We equip halls that build large metal parts by wire-arc printing. We need a floor-standing six-axis arm to carry the torch and its equipment; the controller and the welding set stand apart.

1. **Volume and cost.** 1,000 arms a year. Aim for a works cost of €30,000 each, without the controller.
2. **Payload.** 175 kg, with its centre up to 400 mm in front of the tool face and 200 mm to the side.
3. **Reach.** 3.06 m from the centre line of the base to the centre of the wrist, over the full circle around the base.
4. **Speed.** At least 80°/s on every axis, for moves between beads.
5. **Accuracy.** The wire tip, 400 mm in front of the tool face, stays within 0.5 mm of its path, also when the motion reverses.
6. **Mass.** At most 2,000 kg, the limit of our hall cranes.
7. **Floor.** Our floor plates have four M24 threads on an 800 mm circle, at the corners of a 487 × 635 mm rectangle. The fixed foot, with its connections, stays within 1,200 × 950 mm.
8. **Tool side.** ISO 9409-1-160-11-M12.
9. **Supply.** 400 V three-phase, 3.8 kW on average over a print. Power, signals and shielding gas arrive at the foot. Gas and process lines are led up to the arm, where we connect the torch's own.
10. **Environment.** Welding fume, metal dust and wash-down: IP67.
11. **Loss of power.** The loaded arm stays where it is. A fitter can free any one axis by hand. After six months without mains, the arm still knows its position.

# The design

## What 175 kg at three metres asks

The payload weighs 1.72 kN. With the arm stretched level it hangs 1,135 + 1,610 + 200 + 400 = 3,345 mm from the shoulder, which is 5.7 kN m. With the links' own weight I estimate 13.1 kN m. At the wrist the payload's lever is √(600² + 200²) = 632 mm, or 1.09 kN m. These two figures shape the arm: the shoulder needs help, and every kilogram in the forearm is expensive.

## Layout

| Choice | Taken | Rejected, and why |
|---|---|---|
| Shoulder | Spring balancer | None: the motor would need 13,100 / (265 × 0.88) = 56 N m. Counterweight: 6.6 kN m at 0.8 m is 840 kg, which breaks the 2,000 kg limit |
| Elbow drive | Motor at the elbow | Motor and reducer at the foot with a linkage: saves at most 78 kg × 9.81 × 1.135 m = 0.87 kN m, about 7%, and adds a crank, a rod and their bearings |
| Forearm roll | Three spur stages beside a hollow tube | A fourth large reducer, with a hollow centre: less play, but the cost aim decides against it |
| Wrist bend | Motor lengthwise, bevel gearbox | Motor in line with the bend axis: 260 mm of motor beside a 192 mm tilt housing makes the wrist over 450 mm wide, against about 360 mm |

The shoulder axis lies 320 mm forward and 780 mm up. The lower arm is 1,135 mm long, and the forearm runs 1,610 mm at 200 mm above the elbow axis.

## The balancer's share

The rod pulls on a pin 220 mm from the shoulder axis. Between upright and 80° the distance from trunnions to pin grows from 464 to 681 mm, a stroke of 217 mm. Four nested springs, about 75 N/mm together, rise from 16 to 33 kN. At 80° that gives 33 kN × 0.217 m = 7.2 kN m.

By my estimate, at most 6.5 kN m is left to the drive at any angle. Half the torque means about a quarter of the holding loss in the winding, which also serves the 3.8 kW limit.

The rod runs in a bronze ring and in a bush at the far end of a guide tube, so the piston stays off the shell. The ring's mouth holds the rod's seal.

## Six drives against their loads

Rated torque is motor torque × ratio × 0.88. Peak is 2.5 times that, but only twice on the bend axis.

| Axis | Asked, kN m | Motor × ratio | Rated, kN m | Speed |
|---|---|---|---|---|
| Waist | acceleration only | 32 N m × 185 | 5.21 | 110°/s |
| Shoulder | 6.5 (estimate) | 32 × 265 | 7.46 | 90°/s |
| Elbow | 5.2 (estimate) | 32 × 220 | 6.20 | 90°/s |
| Roll | 1.1 | 18 × 76.4 | 1.21 | 150°/s |
| Bend | 1.1 | 7.5 × 186 | 1.23 | 120°/s |
| Turn | 0.34 | 3.5 × 171 | 0.53 | 235°/s |

One motor serves the three main axes, which helps the cost. The shoulder sets its speed: 4,000 rpm / 265 is 90°/s.

Cycloidal reducers drive every axis but roll, and their main bearings carry the links. The lower arm therefore hangs on one side of the frame and needs no second shoulder bearing. Its box, 330 × 182 mm at mid-length with 10 mm walls, sees about 14 MPa under 12 kN m. Stiffness sets its size, not strength.

The forearm tube turns in two taper roller bearings, 296 mm apart between their seats and preloaded by a lock nut.

## A full circle and a hard stop

A fixed stop would end the waist's travel at about 172°, because pin and lug both have width. So the stop pin hangs on a pivot and swings 20° before it bears on its pocket. Travel then ends at 183° each way.

The drive's peak, 13 kN m at 296 mm, is 44 kN, or 47 kN square to the leaning pin. Over some 100 mm it bends the 40 mm pin with about 750 MPa, at which quenched and tempered 42CrMo4 of that size starts to yield. A crash at full speed bends it further, and nothing shows yet that it still stops the arm, so it must become stronger.

Shoulder and elbow end on rubber dampers with 19 mm of travel, and the bend axis on two buffers.

## Materials and processes at 1,000 a year

| Pieces | Material | Process | What it asks of the shape |
|---|---|---|---|
| Base, frame, lower arm, elbow housing, forearm tube, tilt housing, balancer castings | Ductile iron | Sand casting, machining | Draft, cores, raised pads for the cutter |
| Extender, wrist housing | Aluminium A356, T6 | Sand casting, machining | Hardened washers under the heads on the extender |
| Gear cover, wrist covers, motor cap | Aluminium A356 | Gravity die | Draft and an open inside |
| Flat covers, brackets, connector box | Aluminium or steel sheet | Laser, folding, welding | Bends with one thickness inside |
| Gears | 16MnCr5 | Hobbed, hardened, bores ground; on the roll axis the flanks too | Room for the hob to run out |
| Pins, rod, nose, tool flange | 42CrMo4 or C45 | Turned | Round forms |
| Gaskets; dampers, seals | NBR | Die-cut; moulded | |

Sand moulds suit heavy housings at this volume, and dies pay for the smaller covers. The extender in iron would weigh about 20 kg more and cost the shoulder 20 × 9.81 × 1.98 m = 0.39 kN m. The forearm tube stays in iron, since it carries bearing seats and the nut's thread.

## Keeping cables in and water out

Seven cables and hoses leave the connector box, pass a tunnel in the base and rise through an 88 mm sleeve in the waist. The motor harness climbs inside the lower arm and reaches a junction box at the elbow in a free loop. The wrist cables then pass the forearm's 80 mm bore. The last motor's cable lies in a spiral that opens and closes with the bend axis. Gas and process lines end at a clamp on the balancer.

Joints into gears, motors and electrics have gaskets, O-rings or sealant, shafts have lip seals, and cables pass through glands or rubber seals. Where a moving neighbour comes close, the oil plugs are flush.

The balancer is shut by a seal on its rod, an O-ring round its cover's spigot and sealant under its lid. The rod's stroke shifts 0.6 litres in some 24 litres of air. That changes the pressure by about 0.03 bar. Every 30 K of cooling in a wash-down takes off another 0.1 bar, so the IP67 test must show whether the rod's seal keeps water out without a breather.

Each motor has a brake that only supply opens. Six buttons on the frame, one for each axis, release them from a standing 24 V supply in the controller. When the mains fail, a 24 V battery of 7 Ah beside that supply feeds the buttons alone. Their line carries at most 5 A, and half an hour of that takes 2.5 Ah. Another battery, in the frame, keeps the position measurement alive.

## Assembly and service

1. Screw the waist reducer under the frame, set both on the base, and fasten them from below.
2. Fit the shoulder reducer, the motors and the dampers, then the lower arm.
3. Close the balancer in a press, lay it in its cradle, and press in its three pins.
4. Build the elbow with its roll gears on the bench, and hang it on the lower arm.
5. Add extender and wrist, then harness, boards and connector box. Fill with oil, calibrate, and glue on the zero plates.

Motors come off without opening a main bearing. The large roll wheel and the eye pin have puller threads. The battery comes out through its own hatch.

## Check against the brief

| Target | Verdict |
|---|---|
| Cost €30,000 | Not costed; a costing piece by piece is due before release. Served by one motor for three axes, spur gears for roll, sand castings and few dies |
| 175 kg at 400 / 200 mm | Motor torque suffices by estimate on every axis but roll and bend, whose tenth or so in hand is too little for an estimate: weigh the wrist and measure both drives' efficiency, or take larger motors. Gears, bearings and heating to be tested |
| Reach 3.06 m | Met with the shoulder at its stop of 80°: 320 + 1,118 + √(1,610² + 200²) = 3,060 mm. This takes an extender of 428 mm; one of 410 mm would end 18 mm short |
| Full circle | Met, ±180° |
| 80°/s | Met, slowest 90°/s |
| Path within 0.5 mm | **Missed** when the roll load reverses: 4.3 minutes of arc × 600 mm = 0.75 mm. Open at the waist: 0.5 mm on 3,660 mm allows 0.47 minutes, and such reducers usually have up to 1, so it needs a closer one or a correction in the controller. Other axes to be tested |
| 2,000 kg | Met, about 1,700 kg |
| Floor plates, foot | Met: M24 holes at 487 × 635 mm, foot 1,076 × 850 of 1,200 × 950 mm. Plugs and cables have 239 mm behind the connector plate |
| Tool face | Met: 11 threads M12 and a 12 mm dowel hole on a 160 mm circle |
| 400 V, 3.8 kW average | Voltage met; average to be tested |
| Gas and process lines | Met, to the balancer |
| IP67 | To be tested for gears, motors, electrics and the balancer. **Missed** for the hollow lower arm, which is not sealed. Question to the buyer: may the lower arm, which holds only sheathed cables, stay open if it gets drain holes? |
| Holding without power | Brakes provided; to be tested |
| Hand release | Met, also in a full power cut: the buttons need 24 V from the controller, where a battery takes over. Half an hour at 5 A takes 2.5 of its 7 Ah |
| Six months without mains | About 22 months estimated; to be tested |

The roll play shows when the flange points straight down and nothing loads the gears to one side. Mounting the torch equipment off to one side keeps the flanks together, until the turn axis swings it across to the other. All three gear pairs must be ground and matched to half their play, which leaves about 0.37 mm under any load. The play of their shafts' bearings comes on top, and the gears must still turn freely when warm; both have to be tested.

Other weak spots:

- With the arm fully back and the elbow near −98°, the gear cover passes the balancer's rim by about 4.5 mm. An overrun there touches before the damper does.
- The dampers soften a slow overrun, not one at full speed. Larger ones must stop the loaded arm from full speed, and before the gear cover touches; so must the stop pin, even if it bends. Their sizes have to be worked out and crash-tested, and may cost some swing, but none of the shoulder's 80° forward or the waist's full circle, which the reach needs.
- The bend reducer's six screws hold about 3.0 kN m at a friction of 0.15, and 2.5 times the rated torque would be 3.1. So the drive holds this motor to twice its rated torque, 2.5 kN m at the axis, which leaves the screws a fifth in hand at full preload and costs some acceleration. A torque wrench can leave them a quarter short of that, and on an oily face the dowel still has to help. Its share has to be worked out, and the screws tightened by angle.

I have not yet drawn the closer roll gears, the larger dampers and a stop pin for a crash at full speed, so the model that follows is still without them. All of them hold up its release, and so do the costing, the torque of the roll and bend motors, the waist's play, the share of the bend reducer's dowel and the buyer's answer on the lower arm.

design.py (build123d, millimetres) builds the pieces and their assembly, and ends with product, the parts list, where each made piece names the folder of its shop programs. Its other words: bodies: what moves as one, the first standing still; joins: how the copies of a body hold; joints: a tree, each at 0 in the pose drawn; stops: copies that meet at the end of a range; loops: pins that close a linkage; couples: gears, screws, belts and cables; springs: their two ends; cables: drawn only; order: each copy with the way it comes from, and how far; show: about six seconds of the product at work; stands: false if it is held, hung or bolted down; mounted: what a wall, door or bench holds; yearly: how many are made in a year; spec: the ratings, loads, sizes and flows of such a product; turn: leaves its place by turning; drives: what moves each axis; tools: tool points with their payload; tolerances: datums, sizes and fits that matter, by piece. Part 1 of 5:

FILE: design.py
"""Six-axis industrial arm for wire-arc metal printing: 175 kg payload, 3.06 m reach.

Links are drawn with X forward, Y to the robot's left and Z up, the lower arm upright and the forearm level.
An outline's corner is (u, v), (u, v, radius) or (u, v, -chamfer); a turned profile's is (radius, height).
"""
import functools
from collections import defaultdict
from math import acos, atan2, ceil, cos, degrees, hypot, pi, prod, radians, sin, tan
from typing import NamedTuple

from build123d import *


def polar(r, angle, centre=(0, 0)):
    return centre[0] + r * cos(radians(angle)), centre[1] + r * sin(radians(angle))


def apex(a, from_a, b, from_b):
    """The point at those distances from a and b, on the left of the way from a to b."""
    base = hypot(b[0] - a[0], b[1] - a[1])
    return polar(from_a, degrees(atan2(b[1] - a[1], b[0] - a[0]) + acos((from_a ** 2 + base ** 2 - from_b ** 2) / (2 * from_a * base))), a)


def ring(d, count, centre=(0, 0), start=None):
    """A bolt circle; it straddles the axes unless a start angle is given."""
    return [polar(d / 2, (180 / count if start is None else start) + k * 360 / count, centre) for k in range(count)]


def four(u, v, centre=(0, 0), *corner):
    return [(centre[0] + a * u, centre[1] + b * v, *corner) for a, b in ((1, 1), (-1, 1), (-1, -1), (1, -1))]


def mirrored(half):
    return [*half, *((u, -v, *corner) for u, v, *corner in half[::-1])]


def quartered(quarter):
    return mirrored([*quarter, *((-u, v, *corner) for u, v, *corner in quarter[::-1])])


def tight(d):
    """The interference of a bearing ring on or in its seat."""
    return round(0.008 + d / 4000, 2)


def ring_seat(bearing):
    return bearing[1] - tight(bearing[1])


def ring_journal(bearing):
    """As a radius."""
    return (bearing[0] + tight(bearing[0])) / 2


def groove(crest, root, middle, width):
    return [(crest, middle - width / 2), (root, middle - width / 2), (root, middle + width / 2), (crest, middle + width / 2)]


def o_ring_groove(r, middle):
    """It squeezes the cord by a fifth."""
    return groove(r, round(r) - 0.8 * CORD, middle, 1.4 * CORD)


class Seat(NamedTuple):
    """A round face, bore or counterbore that opens toward way, with its floor at level."""
    name: str
    way: str
    level: float
    at: list
    d: float
    depth: float
    lead: float = 0
    frame: Location = Location()


class Flat(NamedTuple):
    """A pad or rim, within size, faced down to level."""
    name: str
    way: str
    level: float
    at: list
    size: tuple
    depth: float = 8
    frame: Location = Location()


class Holes(NamedTuple):
    """Holes that enter at level: "drill", "ream", "tap", or "fixture" for the screws that hold a casting on the machine."""
    name: str
    way: str
    level: float
    at: list
    d: float
    depth: float
    kind: str = "drill"
    frame: Location = Location()
    pitch: float = 0  # of a thread, if it isn't the one in PITCH


class Motor(NamedTuple):
    name: str
    sold: str
    side: float
    length: float
    pilot: float
    circle: float
    screw: int
    shaft: float
    reach: float
    key: tuple
    torque: float
    kg: float
    socket: int = 0  # an angled socket that faces the shaft (1) or away from it (-1), in place of two glands


class Reducer(NamedTuple):
    name: str
    ratio: int
    flange: float
    body: float
    flange_from: float
    flange_to: float
    height: float
    case_holes: list
    case_screw: int
    out_holes: list
    out_screw: int
    spigot: float
    to_motor: float
    kg: float
    bore: float = 0


class Gear(NamedTuple):
    module: float
    teeth: int
    start: float
    end: float
    shift: float = 0
    backlash: float = 0.12  # taken off each tooth

    @property
    def pitch(self):
        return self.module * self.teeth / 2

    @property
    def tip(self):
        return self.pitch + self.module * (1 + self.shift)


class Countershaft(NamedTuple):
    """A shaft with its pinion cut on it, and a wheel pressed and keyed on; hub is (radius, end)."""
    name: str
    pinion: Gear
    wheel: Gear
    bore: float
    hub: tuple
    key: tuple
    key_at: float
    rollers: str
    bearing: tuple
    body: list  # its profile between the journals


class Feed(NamedTuple):
    """A cable or hose from a socket of the connector box, through a gland in its wall, to a place in the sleeve of axis 1."""
    d: float
    socket: int
    gland: tuple
    riser: tuple


# Axes
SHOULDER = (320, 780)
LOWER_ARM = 1135
ELBOW_RISE = 200
FOREARM = 1610
HAND = 200
POSE = {"waist": 0, "shoulder": -43, "elbow": 58, "roll": 0, "bend": 75, "turn": 0}
RANGES = {"waist": (-180, 180), "shoulder": (-65, 80), "elbow": (-180, 60), "roll": (-300, 300), "bend": (-120, 120), "turn": (-300, 300)}
SPEEDS = {"waist": 110, "shoulder": 90, "elbow": 90, "roll": 150, "bend": 120, "turn": 235}
PAYLOAD = 175

# Shop sizes
STOCK = 3
DRAFT = 2
GASKET_SHEET = 1.2
GASKET = 1  # as squeezed
LOCK_GROOVE = 8.4
CLINCH = (5.4, 7.9, 2)  # self-clinching nut M4: hole, body, height
PRESS = 0.05
CORD = 2.5  # O-rings
MIDDLE = [(0, 0)]
PITCH = {3: 0.5, 4: 0.7, 5: 0.8, 6: 1, 8: 1.25, 10: 1.5, 12: 1.75, 14: 1.5, 16: 2, 20: 1.5, 24: 3, 25: 1.5, 40: 1.5}  # the fine ones are for plugs and glands
LOOSE = {5: 6, 6: 7, 8: 9}  # clearance holes in folded sheet
HEADS = {3: (5.5, 2.5), 4: (7, 3), 5: (8.5, 4), 6: (10, 5), 8: (13, 6), 10: (16, 8), 12: (18, 10), 16: (24, 14)}  # ISO 4762 head and key
GLAND_SIZES = {9: (20, 24, 24), 14: (25, 29, 27), 22: (40, 45, 36)}  # EN 62444, by cable: thread, spanner, height
TAPER_PLUG = (14, 10)  # DIN 906: thread and length
DRAIN_PLUG = (20, 10)  # DIN 906
PLUG_BOSS = 36  # under a DIN 908 plug, faced square to its thread
SPOT_FACE = (30, 2)  # under such a plug in a plain wall: diameter and depth

# Drives, which their makers build to the robot's mounting sizes
SERVO = "AC servomotor 400 V, {} kW in intermittent duty, {} N m at {} A, wound for {} rpm, with 24 V spring brake and resolver"
PEAK = 2.5  # times the rated torque and current
BEND_PEAK = 2  # the drive holds axis 5 to this, which its reducer's output screws can take
MAIN_MOTOR = Motor("Main motor", SERVO.format(13, 32, 22, 4000), 176, 255, 130, 215, 10, 32, 58, (10, 8), 32, 26)
ROLL_MOTOR = Motor("Roll motor", SERVO.format(3.8, 18, 7, 2000), 140, 250, 110, 165, 8, 24, 42, (8, 7), 18, 16)
BEND_MOTOR = Motor("Bend motor", SERVO.format(3.1, 7.5, 5.5, 4000), 92, 260, 70, 104, 6, 19, 35, (6, 6), 7.5, 8.5, -1)
WRIST_MOTOR = Motor("Wrist motor", SERVO.format(2.6, 3.5, 4.5, 7000), 92, 152, 70, 104, 6, 19, 30, (6, 6), 3.5, 4.8, 1)
MOTOR_SOCKET = (16, 34)  # with its keyed plug: diameter and reach
MOTOR_FLANGE = 14
MOTOR_GAP = (0.6, 0.61)  # the rotor and the bore of its tooth-wound stator, in sides
ROTOR_WINDOWS = (0.14, 0.38, 6)  # diameter and circle in sides, and count
MOTOR_STACK = (0.13, 0.59)  # from the flange, in lengths
MOTOR_WINDING = (0.1, 0.62)
MOTOR_SHIELD = (0.63, 0.7)  # it holds the rear bearing and carries the brake
SHAFT_THREADS = {32: (12, 28), 24: (8, 19), 19: (6, 16)}  # DIN 332 centre hole by shaft: size and depth
MOTOR_SCREWS = {10: 30, 8: 25, 6: 25}  # length by size
WAIST_REDUCER = Reducer("Waist reducer", 185, 500, 410, 46, 86, 114, ring(456, 24), 12, ring(280, 16), 16, 200, 98, 155, 112)
SHOULDER_REDUCER = Reducer("Shoulder reducer", 265, 390, 330, 40, 75, 120, ring(360, 20), 12, ring(210, 16), 16, 140, 85, 72)
ELBOW_REDUCER = Reducer("Elbow reducer", 220, 370, 310, 35, 65, 95, ring(340, 16), 12, ring(200, 12), 16, 140, 85, 52)
BEND_REDUCER = Reducer("Bend reducer", 93, 204, 168, 28, 44, 50, ring(186, 12), 8, ring(92, 3, start=46) + ring(92, 3, start=74), 12, 50, 34, 9)
TURN_REDUCER = Reducer("Turn reducer", 171, 190, 154, 15, 35, 60, ring(172, 12), 8, ring(76, 8), 10, 50, 48, 8)
BEND_DOWEL = (12, 30)  # ISO 8734, half in the carrier; the pilot centres the tilt housing, and one dowel keys it
BEND_DOWEL_HOLES = ring(110, 3, start=0)  # the carrier's, so that it goes on in any of its three positions
BEND_DOWEL_AT = BEND_DOWEL_HOLES[0]  # in front, between two of the nose's screws
BEND_DOWEL_ZONE = 0.04  # true position of its hole in the tilt housing, from the face and the pilot
BEND_SCREW_RING = 20  # the recess for an O-ring round each output screw, which keeps the oil off the joint
SPIGOT = 4
SPIGOT_PLAY = 0.16
BEVEL_RATIO = 1.5
EFFICIENCY = 0.88

# Base
PAD_HEIGHT = 12
BASE_FEET = quartered([(335, 120, 20), (386, 190, 30), (386, 352, 40), (296, 425, 40), (212, 425, 30), (135, 328, 20)])
FOOT_TOP = 42
BASE_BODY = quartered([(340, 150, 30), (150, 340, 30)])
BODY_TOP = 114
FOOT_RIBS = [(150, 318, 51, 122), (322, 140, 52, 88)]  # root, direction, length
BASE_NECK = [(0, 100), (304, 100), (300, 122, 8), (262, 172, 6), (254, 176, 3), (252, 222, 2), (243, 222, 2), (241, 183, 4), (0, 183)]
CROWN_RIBS = 24
CROWN_RIB = ((240, 328, 40, 108), (240, 311, 30, 174))  # from, to, width, height
BASE_BACK = -400
BACK_BLOCK = ((-406, -225, 524, PAD_HEIGHT), (-402.5, -338, 510, 194))
STOP_LUG = ((-346, -258, 48, 110), (-340, -262, 40, 248))
BASE_ROOF = 140
BASE_ROOM = [(0, -30), (302, -30), (298, 88, 25), (212, BASE_ROOF - STOCK, 20), (47, BASE_ROOF - STOCK), (47, 215), (0, 215)]
TUNNEL = four(130, 36, (0, 84), 20)
TUNNEL_MOUTH = four(208, 44, (0, 90), 20)
ANCHORS = four(*polar(400, 52.5))  # M24 floor bolts on an 800 mm circle
EYES = four(346, 318)
EYE_THREAD = (20, 2.5, 30)  # DIN 580 M20: size, pitch and length
CENTRE_MARKS = mirrored([(0, 340)])
WAIST_LEVEL = 180
WAIST_DRAIN = (288, 157)  # the face of its boss, and its height
WAIST_SUMP = 74  # from axis 1 to the hole under the reducer's spigot
DRAIN_WAY = 18
SLEEVE_SCREWS = ring(124, 4)
SLEEVE_RING = 17
SLEEVE = [(44, -8, -2), (70, -8, -0.5), (70, 0, -0.5), (49.97, 0), *o_ring_groove(49.97, SLEEVE_RING), (49.97, 262, -1.5), (44, 262, -2)]

# Connector box: its wall, shell, frame and lid are welded tight all round
BOX_SHEET = 3
BOX_FLANGE = 6  # the wall and the frame, which are tapped
BOX_HALF = 226  # to the middle of the sheet
BOX_FRONT = BASE_BACK - BOX_FLANGE
BOX_REAR = -571
BOX_LEVELS = (10, 184)
BOX_MIDDLE = (0, sum(BOX_LEVELS) / 2)
BOX_WALL = (510, 190)
BOX_OPENING = (390, 118)
BOX_FRONT_SCREWS = four(244, 55, BOX_MIDDLE)
BOX_PLATE_SCREWS = [(105 * u, BOX_MIDDLE[1] + 70 * v) for u in range(-2, 3) for v in (-1, 0, 1) if v or abs(u) == 2]
BOX_SHELL = [(side * BOX_HALF, z) for side in (1, -1) for z in (BOX_LEVELS[1], BOX_LEVELS[0] + BOX_SHEET / 2)[::side]]
CONNECTOR_PLATE = (452, 164)
LID_PLAN = mirrored([(BOX_FRONT, 233), (-582, 233, 4), (-582, 205), (-690, 95, 20)])
FEEDS = {"motor 1": Feed(14, 0, (100, 108), (0, 35)), "motor 2": Feed(14, 0, (100, 67), (20, 26)), "arm": Feed(22, 1, (45, 88), (28, -4)), "data": Feed(9, 2, (-8, 106), (-22, 24)),
         "brakes": Feed(9, 2, (-8, 70), (-2, 14)), "process": Feed(22, 3, (-62, 104), (-26, -8)), "gas": Feed(22, 3, (-116, 74), (2, -28))}
EARTH_SCREW = [(0, 147)]
EARTH_RING = 12  # the recess for an O-ring round that screw, between wall and base
EARTH_LUG = (6.4, 10, 1.7, 23)  # hole, width, thickness, length
LOCK_WASHER = (6.1, 9.9, 1.6)  # DIN 7980
SOCKETS = [(y, BOX_MIDDLE[1]) for y in (165, 100, -100, -165)]
SOCKET_MODULES = {"Harness socket": "three modules of 2 x 70 A", "Arm socket": "two modules of 2 x 70 A, one of 3 x 40 A and one of 6 x 16 A",
                  "Signal socket": "two modules of 6 x 16 A and a screened data module", "Process socket": "a gas module and one of 12 x 10 A"}
SOCKET_CUTOUT = (35, 82)  # heavy-duty connector, size 16 B
SOCKET_SCREWS = (16, 51.5)

# Frame
FRAME_FOOT = WAIST_LEVEL + WAIST_REDUCER.flange_to
DECK = (356, 388)
WAIST_MOTOR_AT = (-126, 137)
WAIST_MOTOR_SEAT = WAIST_LEVEL + WAIST_REDUCER.height + WAIST_REDUCER.to_motor
FRAME_RING = [(0, FRAME_FOOT - STOCK), (264, FRAME_FOOT - STOCK), (262, 322, 8), (250, 334, 10), (264, DECK[0], 8), (262, DECK[1], 8), (0, DECK[1])]
WAIST_CHAMBER = [(0, 230), (202, 230), (202, 304), (220, 316, 10), (220, 358, 16), (53, 358, 6), (53, 430), (0, 430)]
WAIST_SEAL_AT = 372
WALL_FACES = (-20, 250)
WALL_FOOT = [(-72, 376, 18), (232, 376, 20), (326, 432, 28), (408, 500, -40)]  # circles that the wall's outline runs round
BARREL_RADII = (199, 170)
WALL_LEAN = [(250, 668), (148, 1000), (300, 1000), (300, 668)]
GUSSET_BACK = [(-200, -100), (102, -100), (102, 227, 18), (-200, 227)]
MOTOR_RECESS = [(172, 676, 18), (425, 676, 18), (468, 730, 60), (468, 928, 145), (172, 928, 145)]
FRONT_POCKET = [(330, 648, 5), (366, 545, 5), (428, 648, 5)]
WALL_POCKET = [(124, 394, 20), (232, 394, 14), (232, 484, 14), (340, 484, 20), (362, 566, 14), (215, 590, 60), (124, 680, 14)]
LIFTING_LUG = [(232, 950), (356, 950), (338, 1018, 14), (252, 1018, 14)]
LUG_HOLE = [(312, 992)]
LUG_THREAD = [(264, 1000)]
GUSSET_BOSSES = [(58, 572), (60, 405), (-18, 405)]
TIP_BOSS = [WALL_FOOT[0][:2]]
GUSSET_PAD = [(59, 532, 12), (64, 502, 12)]
RING_PAD = (78, 26, (-14, 305))
SHOULDER_OUT = WALL_FACES[0] - SHOULDER_REDUCER.flange_to
SHOULDER_MOTOR_SEAT = SHOULDER_OUT + SHOULDER_REDUCER.height + SHOULDER_REDUCER.to_motor
SHOULDER_CHAMBER = [(0, -60), (162, -60), (162, 28), (136, 79, 14), (62, 79, 6), (62, 130), (0, 130)]
FRAME_LUG = [(180, 80), (180, -18), (206, -18, 6), (206, -78, 3), (263, -78, 6), (263, -20, 20)]
FRAME_LUGS = (178, -39)  # angles of the dampers' seats about axis 2
FRAME_LUG_SPANS = (26, 32)  # degrees of iron behind each seat
SHOULDER_DAMPER = (238, -52)
TRUNNION = (-349, 640)
BALANCER_PLANE = -194
CRADLE = (197, 239)
EARS = [[(*TRUNNION, 72), (waist, 476, -96), (heel, 392, 20), (-238, 392, 20), (-270, 510, 42)] for waist, heel in ((-426, -266), (-470, -366))]  # right, left
EAR_HEEL = [[(-190, -333, 10), (-260, -333, 30), (-300, -200, 10), (-190, -200, 10)], [(-226, -374, 10), (-310, -374, 30), (-340, -200, 10), (-226, -200, 10)]]
EAR_HEEL_LEVELS = (359, 436)  # the heel fills the angle between the outer ear and the shelf
SHELF_ROOT = [(-60, 180, 30), (-150, 190, 30), (-256, 34, 30), (-170, -190, 30), (-60, -190, 30)]
SHELF_POCKET = [(256, 280), (420, 280), (420, 356), (248, 356, 10), (248, 326)]  # between the ribs under the shelf
SHELF_POCKETS = ((181, 229), (239, 262))
CRADLE_POCKET = [(-246, -2, 14), (-336, -2, 14), (-287, -275, 14), (-246, -275, 14)]  # the wall behind it thickens toward the riser
BACK_POCKET = four(72, 26, (122, 664), 16)
SHELF = [(-60, 212, 30), (-220, 226, 30), (-376, 40, 30), (-262, -335, 30), (-150, -335, 30)]
SHELF_LEVELS = (286, 358, 387)
STOP_PIN_AT = (296, 0)
STOP_PIN_PIVOT = 400
STOP_PIN_SWING = 20
STOP_PIN = [(0, -206), (20, -206, -3), (20, 57.5, -3), (0, 57.5)]
STOP_PIN_POCKET = (44, 75, 64)  # cored, so 2 mm clear of the pin on each side; its height is above the pivot
STOP_PIN_BOSS = [(240, -56, 8), (342, -56, 14), (342, 56, 14), (240, 56)]

# Board compartment
BOARD_COVER = [(308, 652, 14), (145, 660, 20), (100, 588, 30), (100, 368, 32), (215, 368, 20), (330, 426, 20), (346, 490, 30)]
BOARD_ROOM = [(292, 632, 14), (157, 638, 20), (122, 582, 30), (122, 394, 25), (215, 394, 20), (312, 442, 20), (324, 490, 30)]
BOARD_FLOOR = 70
BOARD_FACE = WALL_FACES[1] + 2
COVER_SHEET = 5
BOARD_COVER_SCREWS = [(297, 641), (153, 648), (111, 560), (119, 386), (260, 403), (334, 490)]
KEYPAD_AT = (185, 480)
KEYPAD = (42, 142)
KEYPAD_SLOT = (20, 120)
KEYPAD_SCREWS = [(-15, y) for y in (-46, 0, 46)]
SWITCH_HEIGHT = 11.8  # to the top of an upright microswitch's pin
BUTTONS = [(0, 20 * k - 50) for k in range(6)]
BRAKE_BOARD = (76, 136)
BRAKE_POSTS = four(31, 56)
BRAKE_SUPPLY_PLUG = (-22, 16)
HAND_SUPPLY_PLUG = (-22, -10)
BRAKE_PLUGS = [(31, 0.8 * y) for _, y in BUTTONS]
MEASURING_BOARD = (110, 170)
MEASURING_BOARD_AT = (188, 510)
MEASURING_POSTS = four(49, 79)
RESOLVER_PLUGS = [(-46, y) for y in (-40, -20, 0, 20, 40, 60, -60)]
DATA_PLUG = (-20, 74)
BATTERY_PLUG = (44, 56)
BOARD = 1.6
BOARD_HOLE = 4.3
STANDOFF = 20
BATTERY_AT = (274, 476)
BATTERY_LID = (60, 76)
BATTERY_LID_SCREWS = [(0, 31), (0, -31)]
BATTERY = (36, 46, 62)
BATTERY_COUPLER = (24, 10, 8)  # an in-line plug on the pack's end, which comes out through the hatch with it
SERVICE_SOCKET_AT = (166, 604)
GLANDS = {"data": (150, 455), "brakes": (188, 455), "motors 3, 4": (150, 495), "motors 5, 6": (188, 495), "motor 1": (150, 535), "motor 2": (188, 535)}
GLAND_FACE = GUSSET_BACK[1][0] - 2
GLAND_PAD = (72, 114, 8, (169, 495))
SIGNAL_CABLE = 9

# Lower arm
ARM_ROWS = [(-90, -70, 105, -225, -125), (10, -125, 180, -244, -112), (130, -108, 248, -285, -135), (260, -84, 268, -335, -178), (400, -84, 250, -362, -190),
            (550, -104, 226, -372, -190), (690, -134, 212, -380, -194), (790, -154, 203, -392, -218), (880, -168, 194, -404, -264), (960, -178, 186, -412, -302),
            (1040, -183, 183, -416, -313), (LOWER_ARM, -184, 184, -418, -314)]  # height, rear, front, right, left
ARM_CORNER = 36
ARM_SEAM = (5, 14)  # height and width of the rib along the front and the back
ARM_WALL = 10
ARM_BACKING = {130: 8, 260: 12, 400: 3}  # by height, what the left wall gains inside, behind the stop block
ELBOW_OUT = -310
ARM_FOOT = [(0, SHOULDER_OUT + STOCK), (150, SHOULDER_OUT + STOCK), (152, -99), (188, -99, 8), (186, -150, 12), (160, -158, 6), (158, -273, 4), (0, -273)]
ARM_HEAD = [(0, ELBOW_OUT + STOCK), (150, ELBOW_OUT + STOCK), (152, -312), (194, -312, 8), (192, -410, 22), (160, -422, 3), (158, -431, 2), (0, -431)]
ARM_HUBS = ((0, SHOULDER_OUT, -270, SHOULDER_REDUCER), (LOWER_ARM, ELBOW_OUT, -428, ELBOW_REDUCER))  # height, inner face, outer face
HUB_FLOOR = 28
HUB_RECESS = 274
CAP_SCREWS = ring(296, 4)
CAP = (312, 70, 3)  # outside, cable hole, thickness
CRANK = 220  # axis 2 to the balancer's eye
CRANK_AT = polar(CRANK, degrees(atan2(TRUNNION[1] - SHOULDER[1], TRUNNION[0] - SHOULDER[0])))
EYE_RELIEF = (128, -280, -164)  # in the hub, round the balancer's eye: diameter and its two ends
STOP_BLOCK = [(172, -200), (172, -110), (212, -110, 12), (212, -30, 6), (300, -30, 10), (338, -110, 25), (345, -200)]  # its root joins the hub
STOP_BLOCK_ANGLES = (50, 104)
STOP_BLOCK_ROOM = [(234, -230), (234, -62, 8), (290, -62, 8), (318, -120, 15), (322, -230)]
STOP_BLOCK_POCKET = [(228, -20), (228, -42, 4), (284, -42, 4), (284, -20)]
STOP_BLOCK_POCKET_ANGLES = (70, 83)
STOP_BLOCK_PAD = (60, 44, 5, (245, 0))
STOP_BLOCK_PADS = (61, 90)  # angles
STOP_BLOCK_PAD_TOP = -25
ELBOW_BLOCK = [(200, -320), (200, -190, 5), (245, -190, 8), (262, -320)]
ELBOW_BLOCK_ANGLES = (262, 278)
ELBOW_BLOCK_ROOT = [(52, 44, 226, -243), (150, 64, 229, -312)]  # it flares into the wall: length, height, radius and level
ELBOW_BLOCK_RIBS = (-36, 36)  # behind it, they tie both walls to the arm's head
ELBOW_BLOCK_RIB = (12, 850, 990)  # thickness, from, to
CORE_HOLES = [(42, 486), (8, 736)]
CORE_HOLE = (84, 108)
ARM_BOSSES = four(80, 82, CORE_HOLES[0])
HARNESS_HOLE = (-95, 872)
HARNESS_BUSH = (48, 56, -290, -238)  # bore, outside and its two ends
SMALL_BOSSES = [(22, (122, 652), -187), (32, (212, 205), -150)]  # diameter, place, top
ARM_PAD = (76, 36, (62, 350))
FRONT_BOSSES = [((-290, 767), 226), ((-276, 385), 274)]  # place, top
OUTER_BOSSES = [(x, z) for x in (-60, 85) for z in (590, 860)]

# Balancer, along X from its trunnions
SHELL_REAR = -178
SHELL_FRONT = 365
SHELL = [(0, SHELL_REAR - 19), (205, SHELL_REAR - 1), (205, -156, 5), (168, -112, 60), (164, 349, 48), (60, 360, 4), (56, SHELL_FRONT + STOCK), (0, SHELL_FRONT + 9)]
SPRING_SEAT = 335
SEAT_STEP = 6  # each spring has a step of its own in the shell and on the piston, which centres it
SHELL_STEPS = [(r, SPRING_SEAT + (k + up - 2) * SEAT_STEP) for k, r in enumerate((116.5, 91.5, 70.5)) for up in (0, 1)]
GUIDE_BORE = 75
GUIDE_BOSS = 270  # where the nose's boss ends inside the springs
SHELL_ROOM = [(0, -250), (153, -250), (153, -165), (149, -145), (149, SHELL_STEPS[0][1], 4), *SHELL_STEPS, (51, SHELL_STEPS[-1][1], 3), (49, GUIDE_BOSS, 3), (34, GUIDE_BOSS), (34, 430), (0, 430)]
TRUNNION_HALF = 191
BALANCER_SCREWS = ring(372, 12)
BALANCER_COVER = [(40, -22 - 14), (118, -22 - 14, 3), (122, -22, 3), (204, -22, 4), (205, STOCK), (161, STOCK), (160, 8), (150, 8, 2), (148, -14, 5), (40, -14)]
COVER_PILOT = 316
COVER_SPIGOT = COVER_PILOT - 0.2
COVER_RING = 4.5  # the middle of its O-ring, from the joint
COVER_SEAT = -12
LID_SCREWS = ring(170, 6)  # long screws in these holes take the springs' force off the rod when the balancer is changed
BALANCER_LID = (204, 4)
CLAMP_PAD = (-158, 212)
CLAMP_SIDE = -40  # to the right of the shell's middle, so that the gear cover passes the clamp when the arm lies back
PISTON_RIM = 14
PISTON_HUB = 40
PISTON_STEPS = [(r - up / 2, PISTON_RIM + (k + up) * SEAT_STEP) for k, r in enumerate((117.5, 92.5, 71.5)) for up in (0, 1)]
PISTON = [(12.25, 0, -0.5), (145, 0, -2), (145, PISTON_RIM), *PISTON_STEPS, (53, PISTON_STEPS[-1][1]), (53, PISTON_HUB, -2), (12.25, PISTON_HUB, -0.5)]
ROD_LENGTH = 518
ROD = [(0, -66), (12, -66, -2), (12, 0), (29.97, 0, -1), (29.97, ROD_LENGTH, -1.5), (9.8, ROD_LENGTH), (9.8, ROD_LENGTH + 6), (12, ROD_LENGTH + 6), (12, ROD_LENGTH + 30, -2), (0, ROD_LENGTH + 30)]
ROD_THREAD = 24
ROD_THREADS = (24, 32)  # lengths at the eye and at the piston
EYE_NECK = 90
ROD_EYE = (116, 44)
EYE_BEARING = (50, 90, 28)  # BS2-2210-2RS
GUIDE_FIT = (GUIDE_BORE + PRESS) / 2
ROD_SEAL = (60, 70, 7)  # in the mouth of the guide ring
GUIDE_RING = [(30.03, 0, -1), (GUIDE_FIT, 0, -1), (GUIDE_FIT, 30), (45, 30, -0.5), (45, 35, -0.5),
              (ROD_SEAL[1] / 2, 35, -0.5), (ROD_SEAL[1] / 2, 35 - ROD_SEAL[2]), (30.03, 35 - ROD_SEAL[2], -1)]
# The rod runs in that ring and in a bush at the far end of a tube, so that the piston never touches the shell
GUIDE_BUSH = (60, 65, 40)
GUIDE_LENGTH = 225
GUIDE_TUBE = [(31, 0, -0.5), (GUIDE_FIT, 0, -1), (GUIDE_FIT, SPRING_SEAT - GUIDE_BOSS), (37, SPRING_SEAT - GUIDE_BOSS + 3), (37, GUIDE_LENGTH, -1),
              (GUIDE_BUSH[1] / 2, GUIDE_LENGTH, -1), (GUIDE_BUSH[1] / 2, GUIDE_LENGTH - GUIDE_BUSH[2]), (31, GUIDE_LENGTH - GUIDE_BUSH[2])]
# Ground, shot-peened and preset; together 16 kN with the arm upright and 33 kN at 80 degrees
SPRINGS = {"Outer spring": (288, 25, 7, 730, "right"), "Second spring": (228, 20, 9, 730, "left"),
           "Third spring": (178, 16, 12, 730, "right"), "Inner spring": (136, 13, 15, 630, "left")}  # outside, wire, working coils, free length, hand
SPRING_SEATS = {name: SHELL_STEPS[0][1] + k * SEAT_STEP for k, name in enumerate(SPRINGS)}
TRUNNION_BUSH = (50, 55, 37.5, 65, 2.5)  # bore, outside, length under the flange, and the flange, which runs on the pin's shoulder
TRUNNION_LOCK = (27, -26)  # root and middle of the groove for its set screw
TRUNNION_PIN = [(0, -82), (24.98, -82, -2), (24.98, -45), (30 + PRESS / 2, -45, -1), *groove(30 + PRESS / 2, *TRUNNION_LOCK, LOCK_GROOVE), (30 + PRESS / 2, -8), (42, -8, -0.5), (42, 0, -1), (0, 0)]
EYE_SPACER = [(25.05, 0, -0.5), (31, 0, -0.5), (31, 9.5, -0.5), (25.05, 9.5, -0.5)]
EYE_PIN = [(8.75, -74), (25.01, -74, -1.5), (25.01, 0), (31, 0, -0.5), (31, 10, -1), (8.75, 10)]

# Elbow housing, from axis 3
TUBE_AT = (0, ELBOW_RISE)
HOUSING_FRONT = 210
BARREL = [(0, -160), (126, -160), (118, -120, 40), (118, 112, 20), (130, 130, 10), (129, HOUSING_FRONT + STOCK, 3), (0, HOUSING_FRONT + STOCK)]
BARREL_ROOM = [(0, -230), (77.5, -230), (77.5, -128), (94, -110), (94, 115), (100, 140), (100, 158), (102, 158), (102, 250), (0, 250)]
DRUM_FACE = ELBOW_OUT + ELBOW_REDUCER.flange_to
ELBOW_MOTOR_SEAT = ELBOW_OUT + ELBOW_REDUCER.height + ELBOW_REDUCER.to_motor
DRUM = [(0, DRUM_FACE - STOCK), (192, DRUM_FACE - STOCK), (190, -170, 30), (160, -112, 12), (142, -112, 5), (136, ELBOW_MOTOR_SEAT - 2, 5), (0, ELBOW_MOTOR_SEAT - 2)]
ELBOW_CHAMBER = [(0, -290), (152, -290), (152, -212), (130, -161, 25), (62, -161, 6), (62, -100), (0, -100)]
SADDLE = [(-158, 60), (165, 60, 30), (180, 200, 40), (120, 285, 40), (-158, 285)]
SADDLE_ROOM = [(-126, 130, 20), (128, 130, 20), (128, 225, 20), (100, 260, 20), (-126, 260, 20)]
MOTOR_CHANNEL = four(104, 103, (0, 0), 22)
BARREL_FLOOR = four(120, 119, (0, 0), 38)  # keeps a wall of 16 over the motor's channel
TOP_PADS = [(-85, 0), (75, 0)]
TOP_PAD = (56, 150, 338)
ELBOW_RIB = [(180, -240), (246, -240, 5), (246, -190, 8), (180, -176)]
ELBOW_RIB_ANGLES = (-12, 72)
ELBOW_DAMPER = (222, -215)
GEARBOX = [(*TUBE_AT, 178), (226, 96, 60), (238, 232, 48)]
GEARBOX_FRONT = -150
GEARBOX_SPLIT = -185
GEAR_COVER_LEVELS = (-294, -336, -352)  # shoulder, back, ring
GEAR_COVER_BACK = [(*TUBE_AT, 166), *GEARBOX[1:]]  # the bevel is deeper on the right, where it passes the balancer's rim
GEAR_COVER_WALL = 12
GEARBOX_SCREWS = [*(polar(165, a, TUBE_AT) for a in (80, 130, 180, 225, 268)), (150, 43), (248, 54), (273, 128), (273, 222), (143, 315)]
GEARBOX_RIM = 28
GEARBOX_DOWELS = [polar(165, 105, TUBE_AT), (200, 47)]
GEARBOX_DOWEL = (10, 40)  # ISO 8734
GEARBOX_DOWEL_SEAT = 18
COVER_DOWEL_HOLE = (GEARBOX_DOWEL[0] + 0.02, GEARBOX_DOWEL[1] - GEARBOX_DOWEL_SEAT + 2)  # diameter and depth
COVER_DOWEL_SLOT = 12  # the cover takes the upper dowel in a slot of this length, which points to the lower one
GASKET_GROOVE = (5, 5.5, 10.5, 6)  # the cover lies metal to metal round it: width, its middle from the edge and from each screw, corner radius
GASKET_STRIP = 3.5
GEAR_SCREW_SEAT = -246
GEAR_POCKET_FLOOR = GEAR_SCREW_SEAT - 2
GUIDE_SCREW = GEARBOX_SCREWS[5]
SEATED_SCREWS = [at for at in GEARBOX_SCREWS if at != GUIDE_SCREW]
GUIDE_EYE = (154, -18)
CABLE_GUIDE = (15, 52, 38, 3)  # strap, eye, hole, thickness
RING_THREADS = ring(176, 4, TUBE_AT, 0)
ROLL_MOTOR_AT = (212, 120)

# Axis 4 gears, backward from the motor's seat
GROUND_BACKLASH = 0.06
ROLL_PINION = Gear(1.5, 20, 64, 88, 0.3, GROUND_BACKLASH)
MIDDLE_WHEEL = Gear(1.5, 61, 67, 85, -0.3, GROUND_BACKLASH)
MIDDLE_PINION = Gear(2, 17, 38, MIDDLE_WHEEL.start, 0.4, GROUND_BACKLASH)
LAY_WHEEL = Gear(2, 77, 40, 64, -0.4, GROUND_BACKLASH)
LAY_PINION = Gear(3, 17, 97, 151, 0.3, GROUND_BACKLASH)
ROLL_WHEEL = Gear(3, 94, 99, 149, -0.3, GROUND_BACKLASH)
ROLL_STAGES = [(ROLL_PINION, MIDDLE_WHEEL), (MIDDLE_PINION, LAY_WHEEL), (LAY_PINION, ROLL_WHEEL)]
ROLL_PINION_HUB = [(12, 8, -0.5), (21, 8, -1), (21, 48, -3), (13, 48), (13, 88), (4.5, 88), (4.5, ROLL_MOTOR.reach), (12, ROLL_MOTOR.reach)]
SHAFT_ENDS = (21, 170)
SHAFT_BOSSES = (35, 153)  # the faces of the bearings' bosses, in the housing and in the cover
SHAFT_FLOAT = 0.6
MIDDLE_SHAFT = Countershaft("Middle", MIDDLE_PINION, MIDDLE_WHEEL, 30, (24, 103), (8, 7, 28), 86, "NJ204", (20, 47, 14),
                            [(13, 35), (13, MIDDLE_PINION.end), (15.015, MIDDLE_PINION.end), (15.015, 104, -0.5), (14, 104), (14, 156, -0.5)])
LAY_SHAFT = Countershaft("Lay", LAY_PINION, LAY_WHEEL, 40, (32, 94), (12, 8, 45), 66, "NJ206", (30, 62, 16),
                         [(20.02, 37, -1), (20.02, 94), (22.5, 94), (22.5, LAY_PINION.end), (19, LAY_PINION.end), (19, 154)])
ROLL_WHEEL_BORE = 110
ROLL_HUB = (84, 170)  # radius and end
ROLL_PULLERS = ring(140, 3)
TUBE_KEY = (20, 12, 50)  # DIN 6885
TUBE_KEY_AT = -285
FRONT_BEARING = (150, 210, 38)  # 32930
REAR_BEARING = (120, 165, 29)  # 32924
FRONT_BEARING_AT = 155
REAR_BEARING_AT = -141
FRONT_SEAL = (180, 210, 15)
REAR_SEAL = (100, 120, 12)
REAR_SEAL_AT = -338
LOCK_NUT = (120, 155, 20)  # KM 24; it preloads the taper bearings through the spacer alone, and is set by their running torque
SPACER = [(60.1, 0, -0.5), (67, 0, -0.5), (67, 16, -0.5), (60.1, 16, -0.5)]
LOCK_NUT_AT = REAR_BEARING_AT - REAR_BEARING[2] - SPACER[2][1]
NUT_THREAD = (LOCK_NUT_AT - LOCK_NUT[2] - 3, LOCK_NUT_AT + 2)
CONE_JOURNAL = (REAR_BEARING[0] + 0.01) / 2  # j5, so that the nut can shift the rear cone

# Forearm, along X from above axis 3
TUBE_END = 630
EXTENDER_LENGTH = 428
ARM_FLANGE = 122
ARM_SPIGOT = 170
ARM_SCREWS = [polar(109, 90 * k + 45 + a) for k in range(4) for a in (-17, 0, 17)]
ARM_DOWEL = [(109, 0)]
ARM_WASHER = (13, 24, 2.5)  # ISO 7089, 300 HV, under the heads that bear on the aluminium extender
WHEEL_JOURNAL = (ROLL_WHEEL_BORE + 0.08) / 2  # the wheel is shrunk on
WHEEL_SHOULDER = GEARBOX_FRONT - ROLL_WHEEL.start
TUBE_JOURNALS = [(40, -346, -2), (50, -346, -2), (50, -321), (WHEEL_JOURNAL, -321, -1), (WHEEL_JOURNAL, WHEEL_SHOULDER), (58, WHEEL_SHOULDER, -0.5), (58, NUT_THREAD[0]),
                 (LOCK_NUT[0] / 2, NUT_THREAD[0] + 2), (LOCK_NUT[0] / 2, NUT_THREAD[1]), (58.3, NUT_THREAD[1]), (58.3, NUT_THREAD[1] + 4), (CONE_JOURNAL, NUT_THREAD[1] + 4),
                 (CONE_JOURNAL, REAR_BEARING_AT + 6), (63, REAR_BEARING_AT + 6, -1), (63, 100), (72, 130), (72, 147), (ring_journal(FRONT_BEARING), 147, -1),
                 (ring_journal(FRONT_BEARING), 193), (90, 193, -1.5), (90, 218), (96, 218, -3)]
TUBE_STEP = [(96, 462, 30), (92, 480, 30)]
TUBE_NOSE = [(TUBE_STEP[1][0], 604), (ARM_FLANGE, 604, -1.5), (ARM_FLANGE, TUBE_END, -1), (84.97, TUBE_END), (84.97, TUBE_END + 6, -1), (78, TUBE_END + 6)]
TUBE_ROOM = [(78, 620), (82, 590), (82, 250), (56, 190), (52, 140), (42, 100), (40, -326)]
TUBE_PAD = (352, 220, 112, 101)  # middle, length, width, height
TUBE_WINDOW = (160, 64)
TUBE_COVER_SCREWS = [(u + TUBE_PAD[0], v) for u, v in [(-95, 0), (95, 0), *four(45, 43)]]
TUBE_BOSS = (528, 46)
SPIGOT_END = (156, 169.5)  # inside and outside of the seals that the forearm's spigots squeeze
WRIST_CABLES = {"bend": (11, 12), "turn": (9, -12)}  # diameter, and place across the forearm
EXTENDER = [(78, 7), (85, 7), (85, 0, -1), (ARM_FLANGE, 0, -1), (ARM_FLANGE, 62), (93, 80, 12), (93, EXTENDER_LENGTH - 26), (ARM_FLANGE, EXTENDER_LENGTH - 26, -1.5), (ARM_FLANGE, EXTENDER_LENGTH, -1),
            (84.97, EXTENDER_LENGTH), (84.97, EXTENDER_LENGTH + 6, -1), (78, EXTENDER_LENGTH + 6), (78, EXTENDER_LENGTH - 20), (82, EXTENDER_LENGTH - 40), (82, 60), (78, 40)]

# Wrist, from its centre
WRIST_REAR = TUBE_END + EXTENDER_LENGTH - FOREARM
WRIST_PLUG = (70, 24, 20)
WRIST_PLUG_AT = (-345, 108)  # on the floor of the motor bay, behind the cable cover
WRIST_NECK = [(0, WRIST_REAR - STOCK), (123, WRIST_REAR - STOCK), (122, -508, 8), (108, -490), (0, -490)]
WRIST_ROWS = [(-515, -110, 110, 107, 100), (-450, -124, 120, 107, 78), (-370, -146, 124, 106, 48), (-280, -154, 124, 105, 32), (-190, -156, 124, 104, 28), (-110, -156, 122, 96, 26)]  # x, right, left, half height, corner
LEFT_ARM = [(0, 0, 100), (-290, 0, 101), (-440, 0, 85), (-290, 0, 101)]
RIGHT_ARM = [(0, 0, 124), (-280, 0, 85)]
LEFT_FACE = 135
RIGHT_FACE = -165
FORK_HALF = 100
FORK_ROOT = -175
FORK_GAP = mirrored([(200, 150), (-425, 150), (FORK_ROOT, 62, 6)])
MOTOR_BAY = mirrored([(-206, 64, 22), (-400, 64, 100), (-492, 50, 20)])
SIDE_ROOM = mirrored([(-206, 52, 20), (-290, 86, 20), (-360, 86, 20), (-425, 60, 20)])
NECK_ROOM = [(0, -600), (82, -600), (82, -520), (90, -480, 20), (90, -350, 30), (50, -320), (0, -320)]
GEAR_RIM = 19
GEAR_FLOOR = -127
LEFT_SCREWS = mirrored([(68, 59), (-90, 90), (-285, 90), (-455, 73)])
LEFT_INNER_SCREWS = mirrored([(-125, 35)])
COVER_DIMPLES = mirrored([(-97, 42)])
JACKING_THREADS = mirrored([(-168, 90)])
RIGHT_SCREWS = mirrored([polar(114.5, 25), polar(114.5, 80), (-150, 94.5), polar(75.5, 100, (-280, 0)), polar(75.5, 155, (-280, 0))])
WRIST_COVER = (7, 27)  # rim, height
CABLE_COVER = (LEFT_ARM, (27, 19, 32))  # insets of the crown, the rim and the floor
WRIST_GEAR_COVER = (RIGHT_ARM, (18, 18, 21))
BUFFERS = mirrored([(0, 43)])
BUFFER = (25, 25)
BEND_PINION = Gear(2, 60, 0, 18)
BEND_IDLER = Gear(2, 70, 0, 18)
BEND_WHEEL = Gear(2, 80, 0, 18)
BEND_GEARS = -162
IDLER_AT = (-BEND_WHEEL.pitch - BEND_IDLER.pitch, 0)
BEVEL_AT = (IDLER_AT[0] - BEND_IDLER.pitch - BEND_PINION.pitch, 0)
BEVEL_BOX = 92
BEVEL_SCREWS = four(35, 35)
BEND_SHAFT = 24
BEND_SHAFT_PLAY = 0.03  # the gears slide on, and an end screw clamps each to its shaft's shoulder
BEND_SHAFT_LENGTH = BEND_WHEEL.end - 0.5
BEND_KEY = (8, 7)
END_WASHER = (32, 4)
END_SCREW = (6, 20, 13.44)  # ISO 10642: size, length, head
END_THREAD = 18
BEVEL_RING = 12
IDLER_BEARING = (20, 47, 14)  # 6204
IDLER_SHOULDER = 2
IDLER_HUB = (31, 22)  # radius and end
IDLER_GROOVE = (49.5, 1.85)  # DIN 472: diameter and width
IDLER_CIRCLIP = (1.75, 4.4, 6.4, 2.5)  # thickness, width, lug and its hole
CIRCLIP_GAP = 18  # degrees from its middle to each lug
IDLER_PIN = [(0, -42), (10.005, -42, -1), (10.005, 0), (13, 0), (13, 3, -0.5), (0, 3)]
TILT_HALF = 96
TILT_FRONT = 75
TILT_REAR = -74
TILT_BODY = [(0, TILT_REAR - STOCK), (84, TILT_REAR - STOCK), (86, 20, 30), (96, 42, 10), (96, TILT_FRONT + STOCK), (0, TILT_FRONT + STOCK)]
TILT_HUB = 70
TILT_BORE = 132
TILT_PAD = (44, 90, 0, (-42, 0))  # a flat in the bore, which keeps the reducer's threads blind
TILT_PAD_TOP = -58
TILT_BEARING = (60, 95, 18)  # 6012 C3
TILT_BEARING_AT = 109
TILT_FLOAT = 2  # its outer ring slides in a G7 seat, so that the reducer alone locates axis 5
TILT_SEAL = (70, 85, 7)
JOURNAL_LOCK = (27.5, -44)  # root and middle of the groove for its set screw
JOURNAL = [(21, -58, -2), (30.01, -58, -1), *groove(30.01, *JOURNAL_LOCK, LOCK_GROOVE), (30.01, 0), (35, 0, -0.5), (35, 5, -0.5), (21, 5, -3)]
NOSE_FRONT = 136
TURN_OUT = NOSE_FRONT + TURN_REDUCER.flange_to

TURN_MOTOR_SEAT = TURN_OUT - TURN_REDUCER.height - TURN_REDUCER.to_motor
NOSE_RADIUS = 95
NOSE_PILOT = 140
NOSE_RING = 68  # an O-ring in its spigot seals it to the tilt housing
NOSE = [(35, TURN_MOTOR_SEAT, -0.5), (69.97, TURN_MOTOR_SEAT, -1), *o_ring_groove(69.97, NOSE_RING), (69.97, TILT_FRONT), (NOSE_RADIUS, TILT_FRONT, -1), (NOSE_RADIUS, NOSE_FRONT, -1),
        (77, NOSE_FRONT, -1), (77, 109), (66, 109), (66, 84), (35, 84)]
MOTOR_CAP = [(0, -STOCK), (84, -STOCK), (83.5, 9, 2), (68, 9, 2), (65, 38, 14), (0, 38)]
MOTOR_CAP_ROOM = [(0, -STOCK), (63, -STOCK), (59, 32, 9), (0, 32)]
MOTOR_CAP_SCREWS = ring(151, 4)
TOOL_CIRCLE = ring(160, 12, start=0)  # ISO 9409-1-160-11-M12
TOOL_FACE = HAND - TURN_OUT
TOOL_SCREW_SEAT = 10  # the heads leave 9 mm of the centring recess free
TOOL_FLANGE = [(25, 5), (25, 0, -0.5), (68, 0), (68, 2), (100, 2, -1), (100, TOOL_FACE, -1), (50, TOOL_FACE, -1), (50, TOOL_SCREW_SEAT), (12, TOOL_SCREW_SEAT), (12, 5)]

# Dampers and dress pack
DAMPER = (46, 30, 7)  # side, height, floor under the screw; 90 Shore A, with 19 mm of stroke above the screw's head
DAMPER_SCREW = (13, 6, 20, 4.6, 13.5)  # DIN 923 M10: shoulder and its length, head and its height, thread's length
BRACKET_SHEET = 4
HOSE_BRACKET = [(100, 100), (100, 34), (-28, 34)]
HOSE_BRACKET_LEVELS = (696, 724)
HOSE_BRACKET_SCREWS = [(62, 710), (86, 710)]
HOSE_STRAPS = [(-18, 710), (45, 710)]
HOSE_CLAMP = (40, 116, 25)  # one of its two halves
HOSE_CLAMP_HOLES = mirrored([(0, 46)])
HOSE_CLAMP_SCREWS = [(CLAMP_PAD[0], CLAMP_SIDE + y) for _, y in HOSE_CLAMP_HOLES]
HOSE = 22
BOX_BRACKET = [(-20, -110), (66, -110), (66, 96)]
BOX_BRACKET_LEVELS = (-200, -136)
BOX_BRACKET_SCREWS = [(-6, -151), (34, -148)]
JUNCTION_BOX = (88, 70, 96)
JUNCTION_AT = (20, 60, -180)
JUNCTION_SCREWS = [(45, -168), (78, -168)]
ELBOW_LOOP = [(62, 88, 322), (135, 128, 338), (228, 165, 268), (290, 190, 178), (322, 200, 84), (328, 190, -36), (283, 165, -165), (217, 125, -242), (135, 95, -284), (75, 60, -284), (30, 45, -268)]
ELBOW_SLEEVE = [(52, 42, -270), (-49, 28, -266), (-135, -30, -214), (-245, -40, -188), (-356, -40, -182)]
COUPLING = ((75, 94, -268), (-20, 94, -300))  # its two ends
TIED_HOSES = ((166, 72, 186), (166, 38, 196))
CABLE_TIE = (32, 16)  # half its length and width
ZERO_PLATE = (30, 16, 1.5)
ZERO_TICKS = [(-10, 10), (-5, 10), (0, 14), (5, 10), (10, 10)]
ZERO_PAD = (36, 20)
# Each axis has two plates, whose long ticks stand in line at its zero: way, level and place on each link
ZERO_MARKS = {"base": ("+Z", STOP_LUG[1][3], (-276, 0)), "waist": ("-X", -266, (0, 278)),
              "barrel": ("+Z", SHOULDER[1] + 207, (SHOULDER[0], -8)), "arm foot": ("+Y", STOP_BLOCK_PAD_TOP, (0, 228)),
              "arm head": ("+Y", ELBOW_BLOCK[1][1], (0, LOWER_ARM - 214)), "drum": ("-Z", -195, (0, -176)),
              "housing": ("+X", HOUSING_FRONT, (-116, ELBOW_RISE)), "tube": ("-Y", -101, (236, 0)),
              "fork": ("+X", 101, (113, 0)), "nose": ("+Y", 93.5, (113, 0)),
              "case": ("+Z", 93.5, (NOSE_FRONT + 10, 0)), "flange": ("+Z", 97, (TURN_OUT + 12, 0))}

# What is machined on each piece; the fixture holes only hold a casting on the machine
BASE_CUTS = [
    Holes("fixture", "+Z", FOOT_TOP, four(364, 280), 6.6, 34, "fixture"),
    Holes("fixture", "-Z", PAD_HEIGHT, EYES, 6.6, 34, "fixture"),
    Flat("floor pads", "-Z", 0, ANCHORS, (110, 110)),
    Seat("anchor holes", "-Z", FOOT_TOP + 0.5, ANCHORS, 30, FOOT_TOP + 0.5),
    Seat("screw face", "-Z", BASE_ROOF, MIDDLE, 320, 6),
    Seat("centre marks", "-Z", PAD_HEIGHT + 10, CENTRE_MARKS, 12, 10),
    Seat("reducer face", "+Z", WAIST_LEVEL, MIDDLE, 420, 6),
    Seat("reducer pilot", "+Z", WAIST_LEVEL - 6, MIDDLE, WAIST_REDUCER.spigot, 6, 1),
    Seat("sleeve bore", "+Z", BASE_ROOF - 1, MIDDLE, 100, 35, 1),
    Seat("anchor seats", "+Z", FOOT_TOP - 2, ANCHORS, 56, 4),
    Seat("eye seats", "+Z", FOOT_TOP - 2, EYES, 44, 4),
    Holes("reducer screws", "+Z", WAIST_LEVEL, WAIST_REDUCER.out_holes, 17.5, 44),
    Holes("eye bolts", "+Z", FOOT_TOP - 2, EYES, EYE_THREAD[0], 34, "tap", pitch=EYE_THREAD[1]),
    Holes("sleeve screws", "-Z", BASE_ROOF, SLEEVE_SCREWS, 6, 15, "tap"),
    Flat("box face", "-X", BASE_BACK, [(0, 100)], (540, 200), 12),
    Holes("box screws", "-X", BASE_BACK, BOX_FRONT_SCREWS + EARTH_SCREW, 6, 16, "tap"),
    Holes("drain of the reducer's well", "+Y", 262, [(0, WAIST_LEVEL)], 14, 32),
    Holes("sump", "+Z", WAIST_LEVEL - 6, [(0, WAIST_SUMP)], DRAIN_WAY - 2, WAIST_LEVEL - 6 - WAIST_DRAIN[1]),
    Holes("drain plug", "+Y", WAIST_DRAIN[0], [(0, WAIST_DRAIN[1])], DRAIN_PLUG[0], DRAIN_PLUG[1] + 5, "tap"),
    Holes("drain way", "+Y", WAIST_DRAIN[0], [(0, WAIST_DRAIN[1])], DRAIN_WAY, WAIST_DRAIN[0] - WAIST_SUMP + 2),
]


def damper_seat(centre, angle, at, turn):
    """On a radial face at that angle about a crosswise axis; Z points the way that turn (1 or -1) goes round."""
    return Pos(centre[0], 0, centre[1]) * Rot(0, -angle, 0) * Pos(*at, 0) * Rot(0 if turn > 0 else 180, 0, 0)


def motor_seat(motor, way, level, at, wall):
    """The pilot bore and the four threads for a motor's flange."""
    out = 1 if way[0] == "+" else -1
    return [Seat("motor pilot", way, level - out * wall, [at], motor.pilot, wall, 1), Holes("motor screws", way, level, ring(motor.circle, 4, at), motor.screw, MOTOR_SCREWS[motor.screw] - MOTOR_FLANGE + 2.5, "tap")]


def case_seat(reducer, way, level, at):
    """The face, bore and threads for a reducer's case."""
    out, depth = 1 if way[0] == "+" else -1, reducer.height - reducer.flange_to + 2
    return [Seat("reducer face", way, level, [at], reducer.flange + 4, 6), Seat("reducer bore", way, level - out * depth, [at], reducer.body, depth, 1),
            Holes("reducer screws", way, level, [(u + at[0], v + at[1]) for u, v in reducer.case_holes], reducer.case_screw, 24, "tap")]


def oil_port(way, level, at, wall, frame=Location()):
    return [Holes("oil plug", way, level, [at], 20, 17, "tap", frame), Holes("oil way", way, level, [at], 12, wall, "drill", frame)]


def plug_seat(way, level, at, wall, frame=None, d=PLUG_BOSS + 4):
    """The face that an oil plug's ring seals on; a boss that stands askew is faced with the side of the cutter."""
    return Flat("plug boss", way, level, [at], (d, d), STOCK + 1, frame) if frame else Seat("plug seat", way, level, [at], d, STOCK + 1)


def flush_port(way, level, at, wall, frame=Location()):
    """For a taper plug, which lies below the skin."""
    return [Holes("taper plug", way, level, [at], TAPER_PLUG[0], TAPER_PLUG[1] + 5, "tap", frame), Holes("oil way", way, level, [at], 8, wall, "drill", frame)][:2 if wall else 1]


def shifted(points, by):
    return [(u + by[0], v + by[1]) for u, v in points]


SHOULDER_DAMPERS = [damper_seat(SHOULDER, angle, SHOULDER_DAMPER, turn) for angle, turn in zip(FRAME_LUGS, (-1, 1))]
ELBOW_DAMPERS = [damper_seat((0, 0), angle, ELBOW_DAMPER, turn) for angle, turn in zip(ELBOW_RIB_ANGLES, (-1, 1))]
FRAME_PORTS = [("+X", 268, (0, 304), 80, Rot(0, 0, 75)), ("+Z", DECK[1] + 4, (0, -150), 55), ("+Y", SHOULDER_MOTOR_SEAT + 6, (SHOULDER[0], SHOULDER[1] + 114), 42)]
FRAME_DRAINS = [("+Y", 108, (352, 633), 70)]
ROLL_PORTS = [(185, 262), (-92, 304), (245, 215), (110, 68)]  # fill, vent, level and drain; before they are tapped, they hold the casting on the machine
ELBOW_PORTS = [("-Z", -194, (0, -190), 66, Rot(0, -33.75, 0)), ("+X", GEARBOX_FRONT - 3 - SPOT_FACE[1], ROLL_PORTS[0], 34)]
ELBOW_DRAINS = [("-X", GEARBOX_SPLIT, (-190, 0), 50), *(("+X", GEARBOX_FRONT - 3, at, 30) for at in ROLL_PORTS[1:])]
DECK_FIXTURE = [polar(246, a) for a in (-15, -30, -45, -60, -75, -90, 165)]
TRUNNION_SCREWS = [(TRUNNION[0], BALANCER_PLANE + out * (CRADLE[1] + TRUNNION_LOCK[1])) for out in (1, -1)]
FRAME_CUTS = [
    Holes("fixture", "+Z", DECK[1], DECK_FIXTURE, 8.5, 114, "fixture"),
    Holes("fixture heads", "-Z", FRAME_FOOT - STOCK, DECK_FIXTURE, 20, 14, "fixture"),
    Holes("fixture", "+Y", WALL_FACES[1] + 6, GUSSET_BOSSES, 8.5, 42, "fixture"),
    Holes("fixture", "+Y", 142, LUG_HOLE, 8.5, 50, "fixture"),
    Seat("foot", "-Z", FRAME_FOOT, MIDDLE, 534, 6),
    *case_seat(WAIST_REDUCER, "-Z", FRAME_FOOT, (0, 0))[1:],
    Seat("seal seat", "-Z", WAIST_SEAL_AT, MIDDLE, REAR_SEAL[1], 14, 1),
    Flat("motor pad", "+Z", WAIST_MOTOR_SEAT, [WAIST_MOTOR_AT], (176, 176)),
    *motor_seat(MAIN_MOTOR, "+Z", WAIST_MOTOR_SEAT, WAIST_MOTOR_AT, 10),
    Seat("barrel face", "-Y", WALL_FACES[0], [SHOULDER], 400, 6),
    *case_seat(SHOULDER_REDUCER, "-Y", WALL_FACES[0], SHOULDER)[1:],
    Flat("motor pad", "+Y", SHOULDER_MOTOR_SEAT, [SHOULDER], (168, 168)),
    *motor_seat(MAIN_MOTOR, "+Y", SHOULDER_MOTOR_SEAT, SHOULDER, 28),
    Flat("cover rim", "+Y", BOARD_FACE, [(223, 514)], (250, 296)),
    *(cut for way, out in (("+Y", 1), ("-Y", -1)) for cut in (
        Seat("trunnion head", way, BALANCER_PLANE + out * (CRADLE[1] - 8), [TRUNNION], 86, 10),
        Seat("trunnion bore", way, BALANCER_PLANE + out * (CRADLE[0] - 1), [TRUNNION], 60, CRADLE[1] - CRADLE[0] - 7, 1))),
    Holes("set screws", "+Z", TRUNNION[1] + EARS[0][0][2], TRUNNION_SCREWS, 8, 46, "tap"),
    Holes("stop pin screw", "+X", STOP_PIN_BOSS[1][0], [(0, STOP_PIN_PIVOT)], 12.5, 34),
    Holes("stop pin thread", "+X", STOP_PIN_AT[0] - STOP_PIN_POCKET[0] / 2, [(0, STOP_PIN_PIVOT)], 12, 30, "tap"),
    Holes("cover screws", "+Y", BOARD_FACE, BOARD_COVER_SCREWS, 6, 14, "tap"),
    Holes("board posts", "+Y", BOARD_FLOOR, shifted(MEASURING_POSTS, MEASURING_BOARD_AT), 4, 10, "tap"),
    Flat("gland pad", "-X", GLAND_FACE, [GLAND_PAD[3]], (GLAND_PAD[0] + 2, GLAND_PAD[1] + 2)),
    Holes("cable glands", "-X", GLAND_FACE, list(GLANDS.values()), 20, 26, "tap"),
    Holes("bracket screws", "-X", 102, HOSE_BRACKET_SCREWS, 8, 15, "tap"),
    Holes("lifting hole", "+Y", 142, LUG_HOLE, 22, 50),
    Holes("lug thread", "+Y", 142, LUG_THREAD, 10, 18, "tap"),
    Holes("tip thread", "+Y", WALL_FACES[1] + 6, TIP_BOSS, 10, 16, "tap"),
    Holes("equipment threads", "+Y", WALL_FACES[1] + 6, GUSSET_BOSSES, 12, 38, "tap"),
    *(Holes("damper screw", "+Z", 0, MIDDLE, 10, 22, "tap", seat) for seat in SHOULDER_DAMPERS),
    *(cut for port in FRAME_PORTS for cut in (plug_seat(*port), *oil_port(*port))),
    *(cut for port in FRAME_DRAINS for cut in flush_port(*port)),
]
EYE_FACE = BALANCER_PLANE + EYE_BEARING[2] / 2 + EYE_SPACER[2][1]
